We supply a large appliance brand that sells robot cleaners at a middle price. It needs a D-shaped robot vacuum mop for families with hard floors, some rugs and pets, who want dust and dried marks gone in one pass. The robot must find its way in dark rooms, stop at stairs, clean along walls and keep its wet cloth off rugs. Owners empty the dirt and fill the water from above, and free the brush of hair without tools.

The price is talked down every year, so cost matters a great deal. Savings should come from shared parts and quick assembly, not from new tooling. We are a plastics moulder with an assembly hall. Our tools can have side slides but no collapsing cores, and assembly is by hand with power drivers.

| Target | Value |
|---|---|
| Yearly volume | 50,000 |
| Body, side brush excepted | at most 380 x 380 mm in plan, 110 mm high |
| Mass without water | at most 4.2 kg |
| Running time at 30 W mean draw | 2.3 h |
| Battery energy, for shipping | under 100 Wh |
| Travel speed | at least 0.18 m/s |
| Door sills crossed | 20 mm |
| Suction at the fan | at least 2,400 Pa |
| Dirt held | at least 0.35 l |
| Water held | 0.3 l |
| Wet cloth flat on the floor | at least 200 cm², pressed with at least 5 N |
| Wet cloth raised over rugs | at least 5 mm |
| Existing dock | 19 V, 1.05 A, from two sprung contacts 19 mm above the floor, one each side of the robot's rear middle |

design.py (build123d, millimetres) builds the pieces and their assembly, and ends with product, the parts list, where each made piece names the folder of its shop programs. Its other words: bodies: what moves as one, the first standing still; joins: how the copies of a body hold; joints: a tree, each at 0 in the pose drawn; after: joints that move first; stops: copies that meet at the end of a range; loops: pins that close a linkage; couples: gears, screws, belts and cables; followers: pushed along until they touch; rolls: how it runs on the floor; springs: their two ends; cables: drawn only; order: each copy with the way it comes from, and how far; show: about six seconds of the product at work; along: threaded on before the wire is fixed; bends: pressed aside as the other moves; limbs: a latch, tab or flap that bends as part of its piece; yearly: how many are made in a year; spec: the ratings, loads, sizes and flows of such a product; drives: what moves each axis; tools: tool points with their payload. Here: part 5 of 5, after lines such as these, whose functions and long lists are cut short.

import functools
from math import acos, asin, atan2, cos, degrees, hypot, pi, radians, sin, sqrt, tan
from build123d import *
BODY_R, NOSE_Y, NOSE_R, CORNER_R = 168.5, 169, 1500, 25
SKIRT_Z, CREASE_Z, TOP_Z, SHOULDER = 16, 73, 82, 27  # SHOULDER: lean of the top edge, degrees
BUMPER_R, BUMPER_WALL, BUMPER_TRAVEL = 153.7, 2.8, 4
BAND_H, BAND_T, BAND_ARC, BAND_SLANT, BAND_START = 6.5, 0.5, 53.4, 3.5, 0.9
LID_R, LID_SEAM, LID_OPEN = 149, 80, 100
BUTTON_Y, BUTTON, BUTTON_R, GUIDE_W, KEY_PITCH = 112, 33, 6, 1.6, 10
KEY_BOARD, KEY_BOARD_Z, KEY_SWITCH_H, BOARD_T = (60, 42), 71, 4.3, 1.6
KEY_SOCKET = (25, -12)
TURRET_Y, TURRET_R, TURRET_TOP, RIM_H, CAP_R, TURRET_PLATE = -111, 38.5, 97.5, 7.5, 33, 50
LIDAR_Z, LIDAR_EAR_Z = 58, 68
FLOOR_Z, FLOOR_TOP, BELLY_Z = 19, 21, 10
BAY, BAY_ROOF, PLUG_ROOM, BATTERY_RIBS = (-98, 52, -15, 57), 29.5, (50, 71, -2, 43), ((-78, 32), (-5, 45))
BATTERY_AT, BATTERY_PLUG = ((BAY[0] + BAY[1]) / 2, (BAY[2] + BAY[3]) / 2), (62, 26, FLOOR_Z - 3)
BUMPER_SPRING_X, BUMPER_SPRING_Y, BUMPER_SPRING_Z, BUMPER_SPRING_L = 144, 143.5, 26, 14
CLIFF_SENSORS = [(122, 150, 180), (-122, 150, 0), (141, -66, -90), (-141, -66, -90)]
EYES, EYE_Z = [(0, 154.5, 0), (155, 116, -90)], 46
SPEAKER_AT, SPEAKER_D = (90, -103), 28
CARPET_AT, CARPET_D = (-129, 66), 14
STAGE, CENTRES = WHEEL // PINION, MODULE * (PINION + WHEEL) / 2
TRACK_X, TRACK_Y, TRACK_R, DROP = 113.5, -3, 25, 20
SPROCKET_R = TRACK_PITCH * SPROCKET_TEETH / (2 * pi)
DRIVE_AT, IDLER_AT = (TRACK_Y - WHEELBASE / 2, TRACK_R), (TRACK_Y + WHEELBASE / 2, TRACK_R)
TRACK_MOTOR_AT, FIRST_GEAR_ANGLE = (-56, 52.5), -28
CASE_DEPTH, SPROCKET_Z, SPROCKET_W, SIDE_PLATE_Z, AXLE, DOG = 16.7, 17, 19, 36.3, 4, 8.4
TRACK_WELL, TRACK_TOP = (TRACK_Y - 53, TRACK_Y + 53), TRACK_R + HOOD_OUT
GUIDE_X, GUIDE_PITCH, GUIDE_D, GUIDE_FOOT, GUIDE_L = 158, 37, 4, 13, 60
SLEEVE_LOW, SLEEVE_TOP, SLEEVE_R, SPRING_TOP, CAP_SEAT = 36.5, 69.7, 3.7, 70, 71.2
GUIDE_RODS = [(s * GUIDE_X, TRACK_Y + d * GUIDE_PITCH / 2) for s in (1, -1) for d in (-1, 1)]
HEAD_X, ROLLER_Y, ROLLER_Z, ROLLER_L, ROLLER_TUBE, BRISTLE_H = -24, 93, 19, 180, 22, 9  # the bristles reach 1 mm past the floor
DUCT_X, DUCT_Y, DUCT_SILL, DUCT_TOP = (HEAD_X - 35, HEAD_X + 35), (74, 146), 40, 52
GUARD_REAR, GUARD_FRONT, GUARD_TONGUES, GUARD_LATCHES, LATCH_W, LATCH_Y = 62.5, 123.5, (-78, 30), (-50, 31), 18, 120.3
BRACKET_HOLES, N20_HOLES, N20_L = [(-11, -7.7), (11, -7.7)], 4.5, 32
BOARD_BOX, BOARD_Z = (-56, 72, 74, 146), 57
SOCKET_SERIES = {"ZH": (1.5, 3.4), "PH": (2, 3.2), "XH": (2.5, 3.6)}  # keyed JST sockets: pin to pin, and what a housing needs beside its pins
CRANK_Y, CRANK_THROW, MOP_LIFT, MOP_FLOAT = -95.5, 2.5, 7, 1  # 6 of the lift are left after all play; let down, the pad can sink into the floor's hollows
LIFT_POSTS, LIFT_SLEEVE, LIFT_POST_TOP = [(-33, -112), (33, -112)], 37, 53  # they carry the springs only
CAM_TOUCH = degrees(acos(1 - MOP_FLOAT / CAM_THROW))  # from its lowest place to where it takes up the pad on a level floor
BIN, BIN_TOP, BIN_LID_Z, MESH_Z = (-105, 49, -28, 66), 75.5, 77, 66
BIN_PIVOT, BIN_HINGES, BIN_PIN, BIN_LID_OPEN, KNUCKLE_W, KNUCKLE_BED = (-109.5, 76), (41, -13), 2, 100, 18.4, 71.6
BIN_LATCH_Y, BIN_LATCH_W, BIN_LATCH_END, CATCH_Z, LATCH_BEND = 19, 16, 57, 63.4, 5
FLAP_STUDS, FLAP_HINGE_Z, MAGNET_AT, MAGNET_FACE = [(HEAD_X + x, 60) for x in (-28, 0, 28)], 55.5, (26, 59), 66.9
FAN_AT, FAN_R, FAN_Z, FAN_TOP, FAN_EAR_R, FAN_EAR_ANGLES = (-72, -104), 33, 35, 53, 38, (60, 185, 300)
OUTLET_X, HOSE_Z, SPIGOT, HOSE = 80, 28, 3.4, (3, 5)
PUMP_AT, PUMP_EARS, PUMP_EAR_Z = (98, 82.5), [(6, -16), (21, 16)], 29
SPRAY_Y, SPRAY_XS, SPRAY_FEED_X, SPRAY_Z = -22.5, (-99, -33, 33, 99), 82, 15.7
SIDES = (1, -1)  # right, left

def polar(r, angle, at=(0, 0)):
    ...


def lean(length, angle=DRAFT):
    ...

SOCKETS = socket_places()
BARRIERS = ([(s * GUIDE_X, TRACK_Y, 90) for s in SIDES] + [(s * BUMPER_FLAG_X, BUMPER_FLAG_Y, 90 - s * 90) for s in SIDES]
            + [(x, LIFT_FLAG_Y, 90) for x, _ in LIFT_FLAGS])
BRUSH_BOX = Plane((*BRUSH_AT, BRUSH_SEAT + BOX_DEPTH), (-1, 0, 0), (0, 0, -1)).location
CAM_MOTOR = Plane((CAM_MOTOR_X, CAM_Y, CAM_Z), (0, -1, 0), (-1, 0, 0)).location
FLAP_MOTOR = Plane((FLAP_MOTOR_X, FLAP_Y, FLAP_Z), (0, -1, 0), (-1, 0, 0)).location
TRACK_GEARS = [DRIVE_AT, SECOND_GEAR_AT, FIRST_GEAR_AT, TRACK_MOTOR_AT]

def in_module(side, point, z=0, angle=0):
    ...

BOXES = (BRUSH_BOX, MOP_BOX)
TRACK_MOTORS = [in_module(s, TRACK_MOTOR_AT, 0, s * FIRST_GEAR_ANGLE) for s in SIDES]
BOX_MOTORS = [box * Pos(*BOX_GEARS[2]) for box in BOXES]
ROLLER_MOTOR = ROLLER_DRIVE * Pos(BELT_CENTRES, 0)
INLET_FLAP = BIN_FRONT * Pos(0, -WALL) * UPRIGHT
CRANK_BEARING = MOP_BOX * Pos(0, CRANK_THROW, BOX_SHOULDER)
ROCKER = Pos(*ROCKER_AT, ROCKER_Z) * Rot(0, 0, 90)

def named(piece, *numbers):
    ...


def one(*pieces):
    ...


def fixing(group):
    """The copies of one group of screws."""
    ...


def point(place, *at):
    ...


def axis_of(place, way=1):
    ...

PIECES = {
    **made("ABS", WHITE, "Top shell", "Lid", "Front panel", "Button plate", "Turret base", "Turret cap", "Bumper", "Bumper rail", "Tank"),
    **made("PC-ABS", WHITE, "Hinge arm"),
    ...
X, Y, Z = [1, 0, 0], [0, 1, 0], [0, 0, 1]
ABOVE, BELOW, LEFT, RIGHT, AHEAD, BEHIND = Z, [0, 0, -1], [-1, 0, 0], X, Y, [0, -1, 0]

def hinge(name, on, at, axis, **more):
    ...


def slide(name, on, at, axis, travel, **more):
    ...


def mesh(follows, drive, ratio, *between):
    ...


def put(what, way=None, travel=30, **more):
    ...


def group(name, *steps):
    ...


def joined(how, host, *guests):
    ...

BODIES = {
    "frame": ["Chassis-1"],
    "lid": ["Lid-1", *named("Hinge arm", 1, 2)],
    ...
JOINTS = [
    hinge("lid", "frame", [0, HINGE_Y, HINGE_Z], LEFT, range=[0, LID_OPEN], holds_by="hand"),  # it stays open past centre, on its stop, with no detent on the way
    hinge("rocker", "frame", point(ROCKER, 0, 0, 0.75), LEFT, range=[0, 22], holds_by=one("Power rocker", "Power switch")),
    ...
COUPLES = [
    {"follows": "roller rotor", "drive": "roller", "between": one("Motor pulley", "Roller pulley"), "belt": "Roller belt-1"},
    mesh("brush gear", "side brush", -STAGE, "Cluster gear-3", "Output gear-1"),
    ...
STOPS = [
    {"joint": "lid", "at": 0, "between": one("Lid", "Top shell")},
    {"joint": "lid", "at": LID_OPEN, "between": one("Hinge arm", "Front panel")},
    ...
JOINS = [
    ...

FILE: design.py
    *[[f"Felt washer-{n}", f"Roller plug-{n}", "glue"] for n in (1, 2)],
    *joined("press", "Roller pin-1", "Roller plug-2", "End bearing inner-1"),
    *joined("press", "Roller end cap-1", "End bearing outer-1"),
    *joined("press", "Lift frame-1", *named("Mop rod", 1, 2)),
    *joined("press", "Eccentric-1", "Crank bearing inner-1"),
    *joined("press", "Micro motor shaft-2", "Cam shaft-1"),
    *joined("glue", "Mop plate-1", *named("Hook tape", 1, 2, 3, 4), "Hook strip-1"),
    *joined("sew", "Mop cloth-1", *named("Hook tape", 1, 2, 3, 4), "Hook strip-1"),  # hook and loop: it peels off for washing
    *joined("glue", "Mesh frame-1", "Mesh-1"),
    *joined("press", "Bin lid-1", "Mesh frame-1"),
    *joined("snap", "Bin-1", "Inlet flap-1"),
    *joined("glue", "Bin-1", *one("Inlet seal", "Bin magnet")),
    *joined("press", "Bin-1", "Fine filter-1", *named("Hinge pin", 1, 2)),
    *joined("glue", "Fine filter-1", "Filter seal-1"),
    *joined("glue", "Bin lid-1", "Bin gasket-1"),
    *joined("weld", "Bin lid-1", *one("Right pivot cap", "Left pivot cap")),
    *joined("glue", "Fan housing-1", "Fan seal-1"),
    *joined("weld", "Fan duct-1", "Fan duct cover-1"),
    *joined("snap", "Tank cover-1", "Tank plug-1"),  # it is peeled up on its tether for filling
    *joined("snap", "Tank cover-1", "Cleaning tool-1"),
    *joined("press", "Suction hose-1", *one("Tank", "Pump")),
    *joined("press", "Spray hose-1", *one("Spray bar", "Pump")),
    *joined("clamp", "Suction hose-1", *named("Hose clip", 1, 2)),
    *joined("clamp", "Spray hose-1", *named("Hose clip", 3, 4)),
    *joined("weld", "Spray bar-1", "Spray bar cover-1"),
    *joined("snap", "Spray bar-1", *named("Spray nozzle", 1, 2, 3, 4)),
]
SPRING_ENDS = [
    *[{"copy": f"Bumper spring-{n}", "from": ["frame", [s * BUMPER_SPRING_X, BUMPER_SPRING_Y, BUMPER_SPRING_Z]],
       "to": ["bumper", [s * BUMPER_SPRING_X, BUMPER_SPRING_Y + BUMPER_SPRING_L, BUMPER_SPRING_Z]]} for n, s in enumerate(SIDES, 1)],
    *[{"copy": f"Mop spring-{n}", "from": ["mop lift", [*at, LIFT_SLEEVE]], "to": ["frame", [*at, LIFT_POST_TOP]]} for n, at in enumerate(LIFT_POSTS, 1)],
    *[{"copy": f"Track spring-{n}", "from": [f"{'right' if at[0] > 0 else 'left'} suspension", [*at, TRACK_TOP]], "to": ["frame", [*at, SPRING_TOP]]} for n, at in enumerate(GUIDE_RODS, 1)],
]
# rated torques are the motors' own, times the ratio, times 0.9 a stage; the peaks are what the bridges' current limits allow
DRIVES = [
    {"joint": "roller", "by": one("Roller motor", "Roller motor shaft"), "rated": 0.06, "peak": 0.1, "speed": 9000},
    {"joint": "side brush", "by": one("Brush motor", "Brush motor shaft"), "rated": 0.04, "peak": 0.15, "speed": 1500},
    {"joint": "mop crank", "by": one("Mop motor", "Mop motor shaft"), "rated": 0.055, "peak": 0.11, "speed": 5250},
    {"joint": "nozzle flap", "by": one("Micro motor", "Micro motor shaft"), "rated": 0.06, "peak": 0.2, "speed": 180},
    {"joint": "lift cam", "by": ["Micro motor-2", "Micro motor shaft-2"], "rated": 0.06, "peak": 0.2, "speed": 180},
    {"joint": "lidar", "by": one("Lidar base", "Lidar head"), "rated": 0.005, "peak": 0.01, "speed": 2520},
    {"joint": "fan", "by": one("Fan housing", "Fan impeller"), "rated": 0.01, "peak": 0.02, "speed": 108000},
]
SUBASSEMBLIES = []

for n, (s, side) in enumerate(zip(SIDES, ("right", "left")), 1):
    module, track = f"{side} suspension", f"{side} track"
    case, plate = one(f"{side.title()} track case", f"{side.title()} motor plate")
    pins, outward, inward = named("Track gear pin", n, n + 2), [s, 0, 0], [-s, 0, 0]
    BODIES |= {
        module: [case, plate, *pins, *(f"{p}-{n}" for p in ("Side plate", "Track motor", "Drive axle", "Idler axle", "Track belt", "Track cord")),
                 *fixing(f"case {s}"), *fixing(f"side plate {s}"), *fixing(f"motor {n}")],
        track: [f"Sprocket-{n}", f"Sprocket cap-{n}", f"Wheel bush-{n}", f"Track gear-{n}"],
        f"{side} idler": [f"Sprocket-{n + 2}", f"Sprocket cap-{n + 2}", f"Wheel bush-{n + 2}"],
        f"{side} second gear": [f"Second gear-{n}"],
        f"{side} first gear": [f"Cluster gear-{n}"],
        f"{side} rotor": [f"Track motor shaft-{n}", f"Motor pinion-{n}"]}
    JOINTS += [slide(module, "frame", [s * GUIDE_X, TRACK_Y, TRACK_TOP], BELOW, [0, DROP], lifted=True, holds_by="load"),
               *[hinge(f"{side} {name}", module, point(in_module(s, at, SPROCKET_Z)), LEFT)
                 for name, at in zip(("track", "second gear", "first gear", "rotor", "idler"), TRACK_GEARS + [IDLER_AT])]]
    COUPLES += [mesh(f"{side} second gear", track, -STAGE, f"Second gear-{n}", f"Track gear-{n}"),
                mesh(f"{side} first gear", f"{side} second gear", -STAGE, f"Cluster gear-{n}", f"Second gear-{n}"),
                mesh(f"{side} rotor", f"{side} first gear", -STAGE, f"Motor pinion-{n}", f"Cluster gear-{n}"),
                {"follows": f"{side} idler", "drive": track, "between": named("Sprocket", n + 2, n), "belt": f"Track belt-{n}"}]
    STOPS += [{"joint": module, "at": at, "between": [f"Side plate-{n}", other]} for at, other in ((0, "Top shell-1"), (DROP, "Chassis-1"))]
    DRIVES += [{"joint": track, "by": [f"Track motor-{n}", f"Track motor shaft-{n}"], "rated": 0.3, "peak": 0.5, "speed": 660}]  # the bridge limits the peak to what the teeth bear
    JOINS += [*joined("press", case, *pins), *joined("press", f"Track motor shaft-{n}", f"Motor pinion-{n}"),
              *joined("press", f"Sprocket-{n}", f"Wheel bush-{n}", f"Track gear-{n}", f"Sprocket cap-{n}"), *joined("press", f"Sprocket-{n + 2}", f"Wheel bush-{n + 2}", f"Sprocket cap-{n + 2}"),
              *joined("overmould", f"Track cord-{n}", f"Track belt-{n}")]
    SUBASSEMBLIES += [
        group(f"{side} motor", put(plate), put([f"Track motor-{n}", f"Track motor shaft-{n}"], inward), put(fixing(f"motor {n}"), outward),
              put(f"Motor pinion-{n}", outward)),
        *[group(f"wheel {k}", put(f"Sprocket-{k}"), put(f"Wheel bush-{k}", outward)) for k in (n, n + 2)],
        group(f"belt {n}", put(f"Track cord-{n}"), put(f"Track belt-{n}", in_place="poured")),
        group(track, put(case), put(pins, outward), put(f"Track gear-{n}", inward), put(f"Second gear-{n}", inward), put(f"Cluster gear-{n}", inward),
              put(f"@{side} motor", inward, 50), put(fixing(f"case {s}"), inward), put([f"Drive axle-{n}", f"Idler axle-{n}"], outward, 45),
              put(f"@wheel {n}", outward), put(f"@wheel {n + 2}", outward), put(f"@belt {n}", outward), put(named("Sprocket cap", n, n + 2), outward),
              put(f"Side plate-{n}", outward), put(fixing(f"side plate {s}"), outward))]

for n, (box, name) in enumerate(zip(BOXES, ("Brush", "Mop")), 1):
    down, up = axis_of(box), axis_of(box, -1)
    JOINS += [*joined("press", f"Gearbox-{n}", f"Gearbox pin-{n}", f"Output bush-{n}"), *joined("press", f"{name} motor shaft-1", f"Motor pinion-{n + 2}")]
    SUBASSEMBLIES += [
        group(f"{name} motor", put(f"Gearbox plate-{n}"), put(one(f"{name} motor", f"{name} motor shaft"), up), put(fixing(f"motor {n + 2}"), down), put(f"Motor pinion-{n + 2}", down)),
        group(f"{name} drive", put(f"Gearbox-{n}"), put(f"Gearbox pin-{n}", down), put(f"Output bush-{n}", up), put(f"Output gear-{n}", up), put(f"Cluster gear-{n + 2}", up),
              put(f"@{name} motor", up), put(fixing(f"box {n}"), up))]

ORDER = SUBASSEMBLIES + [
    *[group(f"micro {n}", put(f"Motor bracket-{n}"), put([f"Micro motor-{n}", f"Micro motor shaft-{n}"], RIGHT), put(fixing(f"micro {n}"), LEFT), *more)
      for n, more in ((1, [put("Flap-1", LEFT)]), (2, [put("Cam shaft-1", LEFT)]))],
    group("eccentric", put("Eccentric-1"), put(one("Crank bearing inner", "Crank bearing outer"), BELOW)),
    group("mop frame", put("Lift frame-1"), put("@Mop drive", ABOVE), put(fixing("mop drive"), BELOW), put("@eccentric", BELOW), put("Large washer-3", BELOW), put(fixing("eccentric"), BELOW),
          put("Mop carrier-1", BELOW), put(named("Mop rod", 1, 2), BEHIND, 70), put("@micro 2", RIGHT, 80)),
    group("end cap", put("Roller end cap-1"), put(one("End bearing inner", "End bearing outer"), LEFT)),
    group("roller", put("Roller tube-1"), put(named("Bristle row", 1, 2, 3, 4), in_place="wound"), put("Roller plug-1", LEFT), put("Roller plug-2", RIGHT), put("Roller pin-1", RIGHT),
          put("Felt washer-1", LEFT), put("Felt washer-2", RIGHT), put("@end cap", RIGHT)),
    group("roller drive", put("Belt case-1"), put(one("Pulley bearing inner", "Pulley bearing outer"), LEFT), put(one("Roller motor", "Roller motor shaft"), RIGHT), put(fixing("roller motor"), LEFT),
          put("Motor pulley-1", LEFT), put("Roller pulley-1", LEFT), put("Pulley pin-1", LEFT), put("Roller belt-1", LEFT)),
    group("belt cover", put("Belt cover-1"), put(["End bearing inner-2", "End bearing outer-2"], RIGHT)),
    group("head", put("Suction head-1"), put("@roller", BELOW, 45), put("@roller drive", LEFT, 70), put("@belt cover", LEFT), put(fixing("belt case"), LEFT),
          put("@micro 1", ABOVE), put(fixing("bracket 1"), ABOVE), put("Duct cover-1", ABOVE), put("Head seal-1", BEHIND), put("Main board-1", ABOVE), put(fixing("board"), ABOVE)),
    group("tank", put("Tank-1"), put("Tank gasket-1", ABOVE), put("Tank cover-1", ABOVE), put(fixing("tank cover"), ABOVE), put(one("Tank plug", "Cleaning tool"), ABOVE)),
    group("pump", put("Pump-1"), put(named("Grommet", 4, 5), ABOVE), put(named("Grommet sleeve", 4, 5), ABOVE)),
    group("fan", put(one("Fan housing", "Fan impeller")), put(named("Grommet", 1, 2, 3), ABOVE), put(named("Grommet sleeve", 1, 2, 3), ABOVE), put("Fan seal-1", ABOVE)),
    group("fan duct", put("Fan duct-1"), put("Fan duct cover-1", ABOVE)),
    group("mesh", put("Mesh frame-1"), put("Mesh-1", BELOW)),
    group("bin lid", put("Bin lid-1"), put("Bin gasket-1", BELOW), put("Bin handle-1", ABOVE), put(one("Right pivot cap", "Left pivot cap"), ABOVE), put("@mesh", BELOW)),
    group("bin", put("Bin-1"), put("Inlet flap-1", axis_of(INLET_FLAP), 10), put(one("Inlet seal", "Bin magnet"), AHEAD), put("Fine filter-1", BEHIND), put("Filter seal-1", BEHIND),
          put("@bin lid", ABOVE), put("Hinge pin-1", AHEAD), put("Hinge pin-2", BEHIND)),
    group("lid", put("Lid-1"), put(named("Hinge arm", 1, 2), BELOW)),
    group("panel", put("Front panel-1"), put("Light guide-1", BELOW)),
    group("buttons", put("Button board-1"), *[put([f"Key switch-{n}", f"Key plunger-{n}"], ABOVE) for n in range(1, 5)]),
    group("shell", put("Top shell-1"), put("Trim ring-1", ABOVE), put(one("Right charging band", "Left charging band"), BELOW), put(one("Power switch", "Power rocker"), ABOVE),
          put("Turret base-1", ABOVE), put("Turret cap-1", ABOVE), put("Turret rim-1", ABOVE), put(fixing("turret"), BELOW), put(one("Lidar base", "Lidar head"), BELOW, 45), put(fixing("lidar"), BELOW),
          put("@bin", ABOVE, 60),  # it rides down with the shell, or goes in last, under the open lid
          put("@lid", ABOVE, 40), put("@panel", ABOVE), put(fixing("panel"), BELOW), put("Button plate-1", BELOW), put("@buttons", BELOW), put(fixing("buttons"), BELOW)),
    group("bumper", put("Bumper-1"), put(one("Sensor window", "Bumper rail"), AHEAD, 100)),
    group("spray bar", put("Spray bar-1"), put("Spray bar cover-1", ABOVE), put(named("Spray nozzle", 1, 2, 3, 4), BELOW)),
    group("support", put("Support pin-1"), put("Support roller-1", RIGHT, 40)),
    group("belly", put("Bottom cover-1"), put("@support", ABOVE), put("Brush scraper-1", BELOW), put("Nozzle lip-1", path=[[0, 1.2, 0], [0, 0, 30]])),
    group("guard", put("Roller guard-1"), put("Roller lip-1", BELOW)),
    group("side brush", put("Brush hub-1"), put(named("Tuft", 1, 2, 3), axis_of(BRUSH_BOX))),
    put("Chassis-1"),
    put(named("Guide rod", 1, 2, 3, 4) + named("Lift rod", 1, 2) + named("Light barrier", *range(1, 7)) + named("Cliff sensor", 1, 2, 3, 4) + one("Speaker", "Carpet sensor", "Muffler"), ABOVE, 60),
    put(fixing("sensors"), ABOVE),
    put("@right track", ABOVE, 80), put("@left track", ABOVE, 80), put(named("Track spring", 1, 2, 3, 4), ABOVE), put(named("Spring cap", 1, 2, 3, 4), ABOVE),
    put("@Brush drive", ABOVE, 70), put(fixing("brush drive"), axis_of(BRUSH_BOX)),
    put(named("Infrared eye", 1, 2), ABOVE), put(fixing("eyes"), ABOVE),
    put("@mop frame", ABOVE, 70), put(named("Mop spring", 1, 2), ABOVE), put(named("Large washer", 1, 2), ABOVE), put(fixing("lift posts"), ABOVE),
    put(fixing("bracket 2"), ABOVE),
    put("@head", ABOVE, 80), put(fixing("head"), BELOW),
    put("@pump", ABOVE, 60), put(fixing("pump"), ABOVE), put("@tank", ABOVE, 70), put(fixing("tank"), ABOVE), put("Suction hose-1", in_place="threaded"), put(named("Hose clip", 1, 2), in_place="opened"),
    put("@spray bar", BELOW), put("Spray hose-1", in_place="threaded"), put(named("Hose clip", 3, 4), in_place="opened"), put(one("Battery foam", "Battery socket"), BELOW),
    put("@fan", ABOVE, 60), put(fixing("fan"), ABOVE), put("@fan duct", ABOVE), put(fixing("fan duct"), ABOVE),
    put("@shell", ABOVE, 80), put(fixing("shell"), BELOW, 60),  # its leads are plugged in while it is held above the chassis
    put(named("Bumper spring", 1, 2), AHEAD), put("@bumper", AHEAD, 125), put(named("Bumper keeper", 1, 2), BELOW), put(fixing("keepers"), BELOW),
    put("@belly", BELOW), put(fixing("belly"), BELOW),
    put("Battery-1", BELOW), put("Battery plug-1", path=[[0, -8, 0], [0, 0, -30]]), put("Battery cover-1", BELOW), put(fixing("battery"), BELOW),
    put("@guard", turn={"at": [0, GUARD_REAR, BELLY_Z], "axis": LEFT, "angle": 20}, path=[[0, 2, 0], [0, 0, -40]]),
    put("@side brush", axis_of(BRUSH_BOX)), put(fixing("brush"), axis_of(BRUSH_BOX)),
    put("Mop plate-1", BELOW), put(fixing("mop plate"), BELOW), put(named("Hook tape", 1, 2, 3, 4) + ["Hook strip-1"], BELOW), put("Mop cloth-1", BELOW),
]

# Supply: the pack gives 14.4 V through an 8 A fuse and a MOSFET that the rocker switch turns on: 4.6 A at full power, and 8.4 A for a moment
# if all seven motors jam at once. A step-down converter makes 5 V, 2 A of it, and a regulator 3.3 V, 0.8 A.
# The dock's 19 V, 1.05 A reaches the charger and the converter through the two bands. The controller sees the dock's voltage, the charge
# current and the pack's thermistor; the charger is off until the controller turns it on, between 0 and 45 C, and it ends the charge at 0.25 A.
# Each unit has its own lead to a keyed socket of the main board:
#   battery                   three contacts a pole, and the thermistor; an in-line plug under the hatch
#   left track, right track   14.4 V, limited to 0.78 A, a DRV8871 bridge each; encoder 3.3 V, two timer inputs
#   flap, lift                14.4 V pulsed to 12, 0.4 A peak, a DRV8871 bridge each; encoder 3.3 V, two inputs
#   roller, brush, mop        14.4 V, limited to 2, 0.6 and 1.2 A, a DRV8870 bridge each; its shunt tells the controller of a jam
#   pump                      5 V, 0.2 A, a low-side MOSFET with a flywheel diode; a small plug that fits no other socket
#   fan                       14.4 V, 1.8 A, its own driver; speed set by pulses and read back; it runs only while a Hall switch finds the bin's magnet
#   lidar                     5 V, 0.4 A, serial line to the mapping processor
#   speaker                   amplifier on 5 V; a small plug that fits no other socket
#   buttons                   3.3 V, four keys to inputs, and the lamp
#   barriers, cliff sensors, eyes and carpet sensor   3.3 V, 20 mA, an input each
# The rocker switch cuts all drives; either drop barrier or a press on any key stops them. The leads' plugs are left out
BEND = 3.6  # radius of a lead's bends, in widths
CORE_COLOURS = ("#b3261e plastic", "#303236 plastic")
SUPPLY_PINS = {"battery": (3, 5), "buttons": (5, 6)}  # out and back; 1 and 2 on all other sockets
THIN, PAIR, FOUR, SIX, HEAVY = 1.2, 1.6, 2, 2.4, 2.8


def top_of(sensor, z, beside=0):
    return (*polar(-beside, sensor[2], sensor[:2]), z), BELOW


# socket (and pin, for a single wire): width, far end and heading there; a lead to a moving motor hangs free from that end on
LEADS = {
    "battery": (HEAVY, (point(Pos(*BATTERY_PLUG), 0, 16, 0), BEHIND)),
    "buttons": (SIX, ((KEY_BOARD[0] / 2 - 0.3, BUTTON_Y + KEY_SOCKET[1], KEY_BOARD_Z - BOARD_T - 1.2), LEFT)),
    "right track": (SIX, ((112, -86, 42), LEFT), ["right suspension", point(TRACK_MOTORS[0] * Rot(0, 0, -FIRST_GEAR_ANGLE), -11.7, 0, -31.6), AHEAD]),
    "left track": (SIX, ((-48, -57, 38), LEFT), ["left suspension", point(TRACK_MOTORS[1] * Rot(0, 0, FIRST_GEAR_ANGLE), 0, -4.5, -36.8), LEFT]),
    "lift": (SIX, (point(CAM_MOTOR, 0, 0, -N20_L), LEFT)),
    "flap": (SIX, (point(FLAP_MOTOR, 0, 0, -N20_L), LEFT)),
    "fan": (FOUR, ((*polar(21, 135, FAN_AT), FLOOR_TOP + 8), [0.707, -0.707, 0])),
    "lidar": (FOUR, ((-35, TURRET_Y, LIDAR_Z + 4), RIGHT)),
    "roller": (FOUR, (point(ROLLER_MOTOR, 14.2, 0, -51.5), BELOW)),
    "mop": (PAIR, ((32, -49, 63), LEFT), ["mop lift", point(BOX_MOTORS[1], 11.3, -1.4, -23.5), LEFT]),
    "brush": (PAIR, (point(BOX_MOTORS[0], 11.6, 0, -23.5), RIGHT)),
    "pump": (PAIR, ((PUMP_AT[0] + 47, PUMP_AT[1], FLOOR_TOP + 23), BELOW)),
    "speaker": (PAIR, ((SPEAKER_AT[0] - 10, SPEAKER_AT[1], FLOOR_TOP + 2.6), BELOW)),
    "carpet": (PAIR, ((*CARPET_AT, FLOOR_TOP + 4), BELOW)),
    **{f"switch {k + 1}": (PAIR, (point(ROCKER, 5 * k, 1.4, -14.5), RIGHT)) for k in (0, 1)},
    **{f"charge {k}": (THIN, ((s * 1.25, 6 - BODY_R, SKIRT_Z + BAND_H), BELOW)) for k, s in enumerate(SIDES, 1)},
    **{name: (PAIR, top_of(barrier, FLOOR_TOP + 10, 4)) for name, barrier in zip(("right drop", "left drop", "right bumper", "left bumper", "mop low", "mop high"), BARRIERS)},
    **{name: (PAIR, top_of(CLIFF_SENSORS[k], FLOOR_TOP + 9)) for name, k in (("right front cliff", 0), ("right rear cliff", 2), ("left rear cliff", 3))},
    "left front cliff": (PAIR, ((CLIFF_SENSORS[1][0], CLIFF_SENSORS[1][1] - 4, FLOOR_TOP + 5), AHEAD)),
    **{name: (PAIR, top_of(eye, EYE_Z + 10)) for name, eye in zip(("front eye", "side eye"), EYES)},
}
# each lead's way: its rise over the board, the corners that it passes, and its straight run into the far end;
# those to buttons, switch, lidar and bands are long enough to be plugged in with the shell held 80 mm up
WAYS = {
    "battery": [14, (60, 70, 69), (78, 64, 50), (71, 67, 13), (67, 53, 15), 5],
    "buttons": [15, (78, 141, 62), (94, 123, 67), 13],
    "right track": [13, (100, 105, 65), (150, 63, 65), (145, -43, 59), 14],
    "left track": [16, (-82, 104, 67), (-111, 96, 43), (-122, -34, 73), (-110, -48, 66), (-77, -46, 64), (-73, -48, 49), (-38, -46, 54), 9],
    "lift": [16, (85, 88, 65), (88, 81, 45), (135, 72, 70), (150, 62, 68), (144, -59, 62), 12],
    "flap": [14, (77, 147, 65), 25],
    "fan": [16, (-92, 73, 57), (-112, 77, 32), (-123, 4, 60), (-130, -29, 66), (-94, -73, 74), 25],
    "lidar": [12, (-114, 108, 63), (-143, 5, 71), (-121, -92, 68), (-75, -134, 65), 3],
    "roller": [13, 6],
    "mop": [13, (114, 65, 55), (121, 51, 29), (113, 6, 48), (129, -20, 65), (150, -66, 56), (54, -108, 22), 9],
    "brush": [12, (81, 126, 66), 4],
    "pump": [12, (94, 134, 65), 8],
    "speaker": [12, (68, 97, 68), (112, 98, 61), (114, 63, 45), (116, 2, 49), (133, -3, 62), (142, -65, 57), 8],
    "carpet": [12, (-71, 89, 60), 9],
    "switch 1": [14, (-118, 110, 68), 17],
    "switch 2": [12, (-117, 116, 64), (-134, 84, 48), 11],
    "charge 1": [11, (-108, 103, 66), (-134, 51, 62), (-132, -33, 69), (-80, -81, 65), (-71, -59, 49), (0, -100, 51), 9],
    "charge 2": [12, (-113, 74, 53), (-139, -66, 70), (-90, -122, 71), 4],
    "right drop": [12, (90, 129, 69), (121, 82, 71), (125, 82, 61), (140, 49, 61), (151, 15, 58), (155, 9, 61), 22],
    "left drop": [12, (-111, 99, 54), (-149, 16, 57), (-155, 10, 58), 25],
    "right bumper": [12, (45, 153, 66), 3],
    "left bumper": [12, (-26, 152, 59), 3],
    "mop low": [14, (53, 81, 73), (109, 66, 51), (118, 57, 49), (118, 14, 42), (135, -18, 66), (134, -64, 61), (127, -86, 62), (73, -96, 67), 11],
    "mop high": [10, (51, 73, 68), (100, 69, 62), (128, 75, 71), (147, 37, 62), (149, -65, 52), (79, -114, 40), 7],
    "right front cliff": [13, 29],
    "right rear cliff": [16, (114, 119, 62), (129, 81, 60), (149, 18, 56), (141, -35, 55), (147, -54, 53), 3],
    "left rear cliff": [12, (-72, 86, 59), (-113, 71, 45), (-139, -5, 63), 19],
    "left front cliff": [15, (-56, 155, 55), (-86, 151, 40), 9],
    "front eye": [12, 7],
    "side eye": [12, 6],
}


def lead(name):
    """A single wire, or a red and a black core side by side."""
    width, (end, heading), *free = LEADS[name]
    rise, *corners, run = WAYS[name]
    single = name[-1].isdigit()
    socket, _, pin = name.rpartition(" ") if single else (name, "", "")
    x, y, turn, count, series = SOCKETS[socket]
    across = Vector(*polar(1, turn))
    pins = [int(pin)] if single else SUPPLY_PINS.get(socket, (1, 2))
    pads = [Vector(x, y, BOARD_Z + BOARD_T) + across * (n - (count + 1) / 2) * SOCKET_SERIES[series][0] for n in pins]
    start = (pads[0] + pads[-1]) / 2
    way = [start, start + Vector(0, 0, rise), *map(Vector, corners), Vector(end) - Vector(heading) * run, Vector(end)]
    stations = [("frame", start, Vector(ABOVE))]
    for before, corner, after in zip(way, way[1:], way[2:]):
        into, out = (corner - before).normalized(), (after - corner).normalized()
        reach = max(lean(BEND * width, into.get_angle(out) / 2), 2)
        stations += [("frame", corner - into * reach, into), ("frame", corner + out * reach, out)]
    stations += [("frame", way[-1], Vector(heading)), *[(body, Vector(at), Vector(along)) for body, at, along in free]]
    sideways = [across]  # the pair doesn't twist in its bends
    for (_, _, into), (_, _, out) in zip(stations, stations[1:]):
        pivot = into.cross(out)
        sideways.append(sideways[-1].rotate(Axis((0, 0, 0), pivot), into.get_angle(out)) if pivot.length > 1e-4 else sideways[-1])
    d = width if single else round(0.6 * width, 1)
    cores = [(0, CORE_COLOURS[int(pin) - 1])] if single else list(zip((-d / 2 - 0.02, d / 2 + 0.02), CORE_COLOURS))
    runs = [[("frame", pad, ABOVE)] + [(body, at + side * shift, along) for (body, at, along), side in zip(stations[1:], sideways[1:])] for pad, (shift, _) in zip(pads, cores)]
    return [{"d": d, "finish": colour, "through": [[body, [round(v, 2) for v in at], [round(v, 3) for v in along]] for body, at, along in run]} for run, (_, colour) in zip(runs, cores)]


def pack_lead():
    """From under the pack's sleeve to its plug."""
    x, y, z = BATTERY_PLUG
    return [{"d": 1.7, "finish": colour, "through": [["frame", [BAY[1] - 1.8, y - 18 + s * 0.9, z], RIGHT], ["frame", [x - s * 0.9, y - 7, z], AHEAD]]} for s, colour in zip(SIDES, CORE_COLOURS)]


def driving(way):
    """The robot and both tracks after so many millimetres."""
    return {"roll": way, **{f"{side} track": round(degrees(way / SPROCKET_R)) for side in ("right", "left")}}


def working(turns):
    """Brushes, mop, fan and lidar after so many turns of the side brush."""
    return {"side brush": 360 * turns, "roller": 720 * turns, "mop crank": 1080 * turns, "lidar": 540 * turns, "fan": 1440 * turns}


product = {
    "name": "D-shaped robot vacuum and mop",
    "yearly": 50000,
    "pieces": PIECES,
    "bodies": BODIES,
    "joins": JOINS,
    "joints": JOINTS,
    "stops": STOPS,
    "couples": COUPLES,
    "loops": [{"type": "slot", "between": ["mop stroke", "crank ring"], "at": point(CRANK_BEARING), "axis": Z, "along": X}],
    "followers": [{"joint": "mop lift", "between": one("Lift frame", "Cam shaft"), "toward": -1}],
    "limbs": [
        {"name": "bin latch", "of": "Bin lid-1", "box": [[BIN[1], BIN_LATCH_Y - BIN_LATCH_W, BIN_LATCH_END - 1], [BIN[1] + 4, BIN_LATCH_Y + BIN_LATCH_W, BIN_LID_Z - 0.5]],
         "at": [BIN[1] + 2.75, BIN_LATCH_Y, BIN_LID_Z - 0.5], "axis": BEHIND, "range": [0, LATCH_BEND], "after": {"lid": LID_OPEN, "bin": 50}},
        {"name": "inlet flap", "of": "Inlet flap-1", "box": [[DUCT_X[0] - 4, DUCT_SILL - 4, -1], [DUCT_X[1] + 4, FLAP_HINGE_Z, 2]],
         "at": point(INLET_FLAP, HEAD_X, FLAP_HINGE_Z, 0.25), "axis": LEFT, "range": [0, 70]}],
    "springs": SPRING_ENDS,
    "bends": [[tuft, "Brush scraper-1"] for tuft in named("Tuft", 1, 2, 3)],
    "drives": DRIVES,
    "tools": [{"on": "Mop cloth-1", "at": [0, CRANK_Y, 0], "payload_kg": 0.06}, {"on": "Tank-1", "at": [OUTLET_X, 0, 48], "payload_kg": 0.3}],  # water in the cloth and in the tank
    "rolls": {"along": Y, "wheels": [["support roller", "Support roller-1"]]},
    "cables": [core for name in WAYS for core in lead(name)] + pack_lead(),
    "order": ORDER,
    "show": [
        {"move": {**driving(250), **working(2)}, "seconds": 2, "steady": True},
        {"move": {**driving(330), "lift cam": 180 - round(CAM_TOUCH), "nozzle flap": 90, **working(3)}, "seconds": 1, "steady": True},
        {"move": {"bumper": BUMPER_TRAVEL}, "seconds": 0.2},
        {"move": {**driving(200), "bumper": 0, "lift cam": 0, "nozzle flap": 0, **working(4)}, "seconds": 1, "steady": True},
        {"move": {"lid": LID_OPEN}, "seconds": 0.8},
        {"move": {"bin handle": 90}, "seconds": 0.4},
        {"move": {"bin": 50}, "seconds": 0.6},
        {"move": {"bin handle": 0, "bin latch": LATCH_BEND}, "seconds": 0.3},
        {"move": {"bin lid": BIN_LID_OPEN}, "seconds": 0.6},
    ],
    "spec": {"size": [340, 339, 97.5], "grams": 3750, "volts": 14.4, "watts": 30, "run_hours": 2.3,
             "flows": [{"of": "water", "bar": 0.5, "in": [OUTLET_X, 40, HOSE_Z + 4], "out": [SPRAY_XS[0], SPRAY_Y, BELLY_Z - 1.8], "bore": 0.5}]},
}
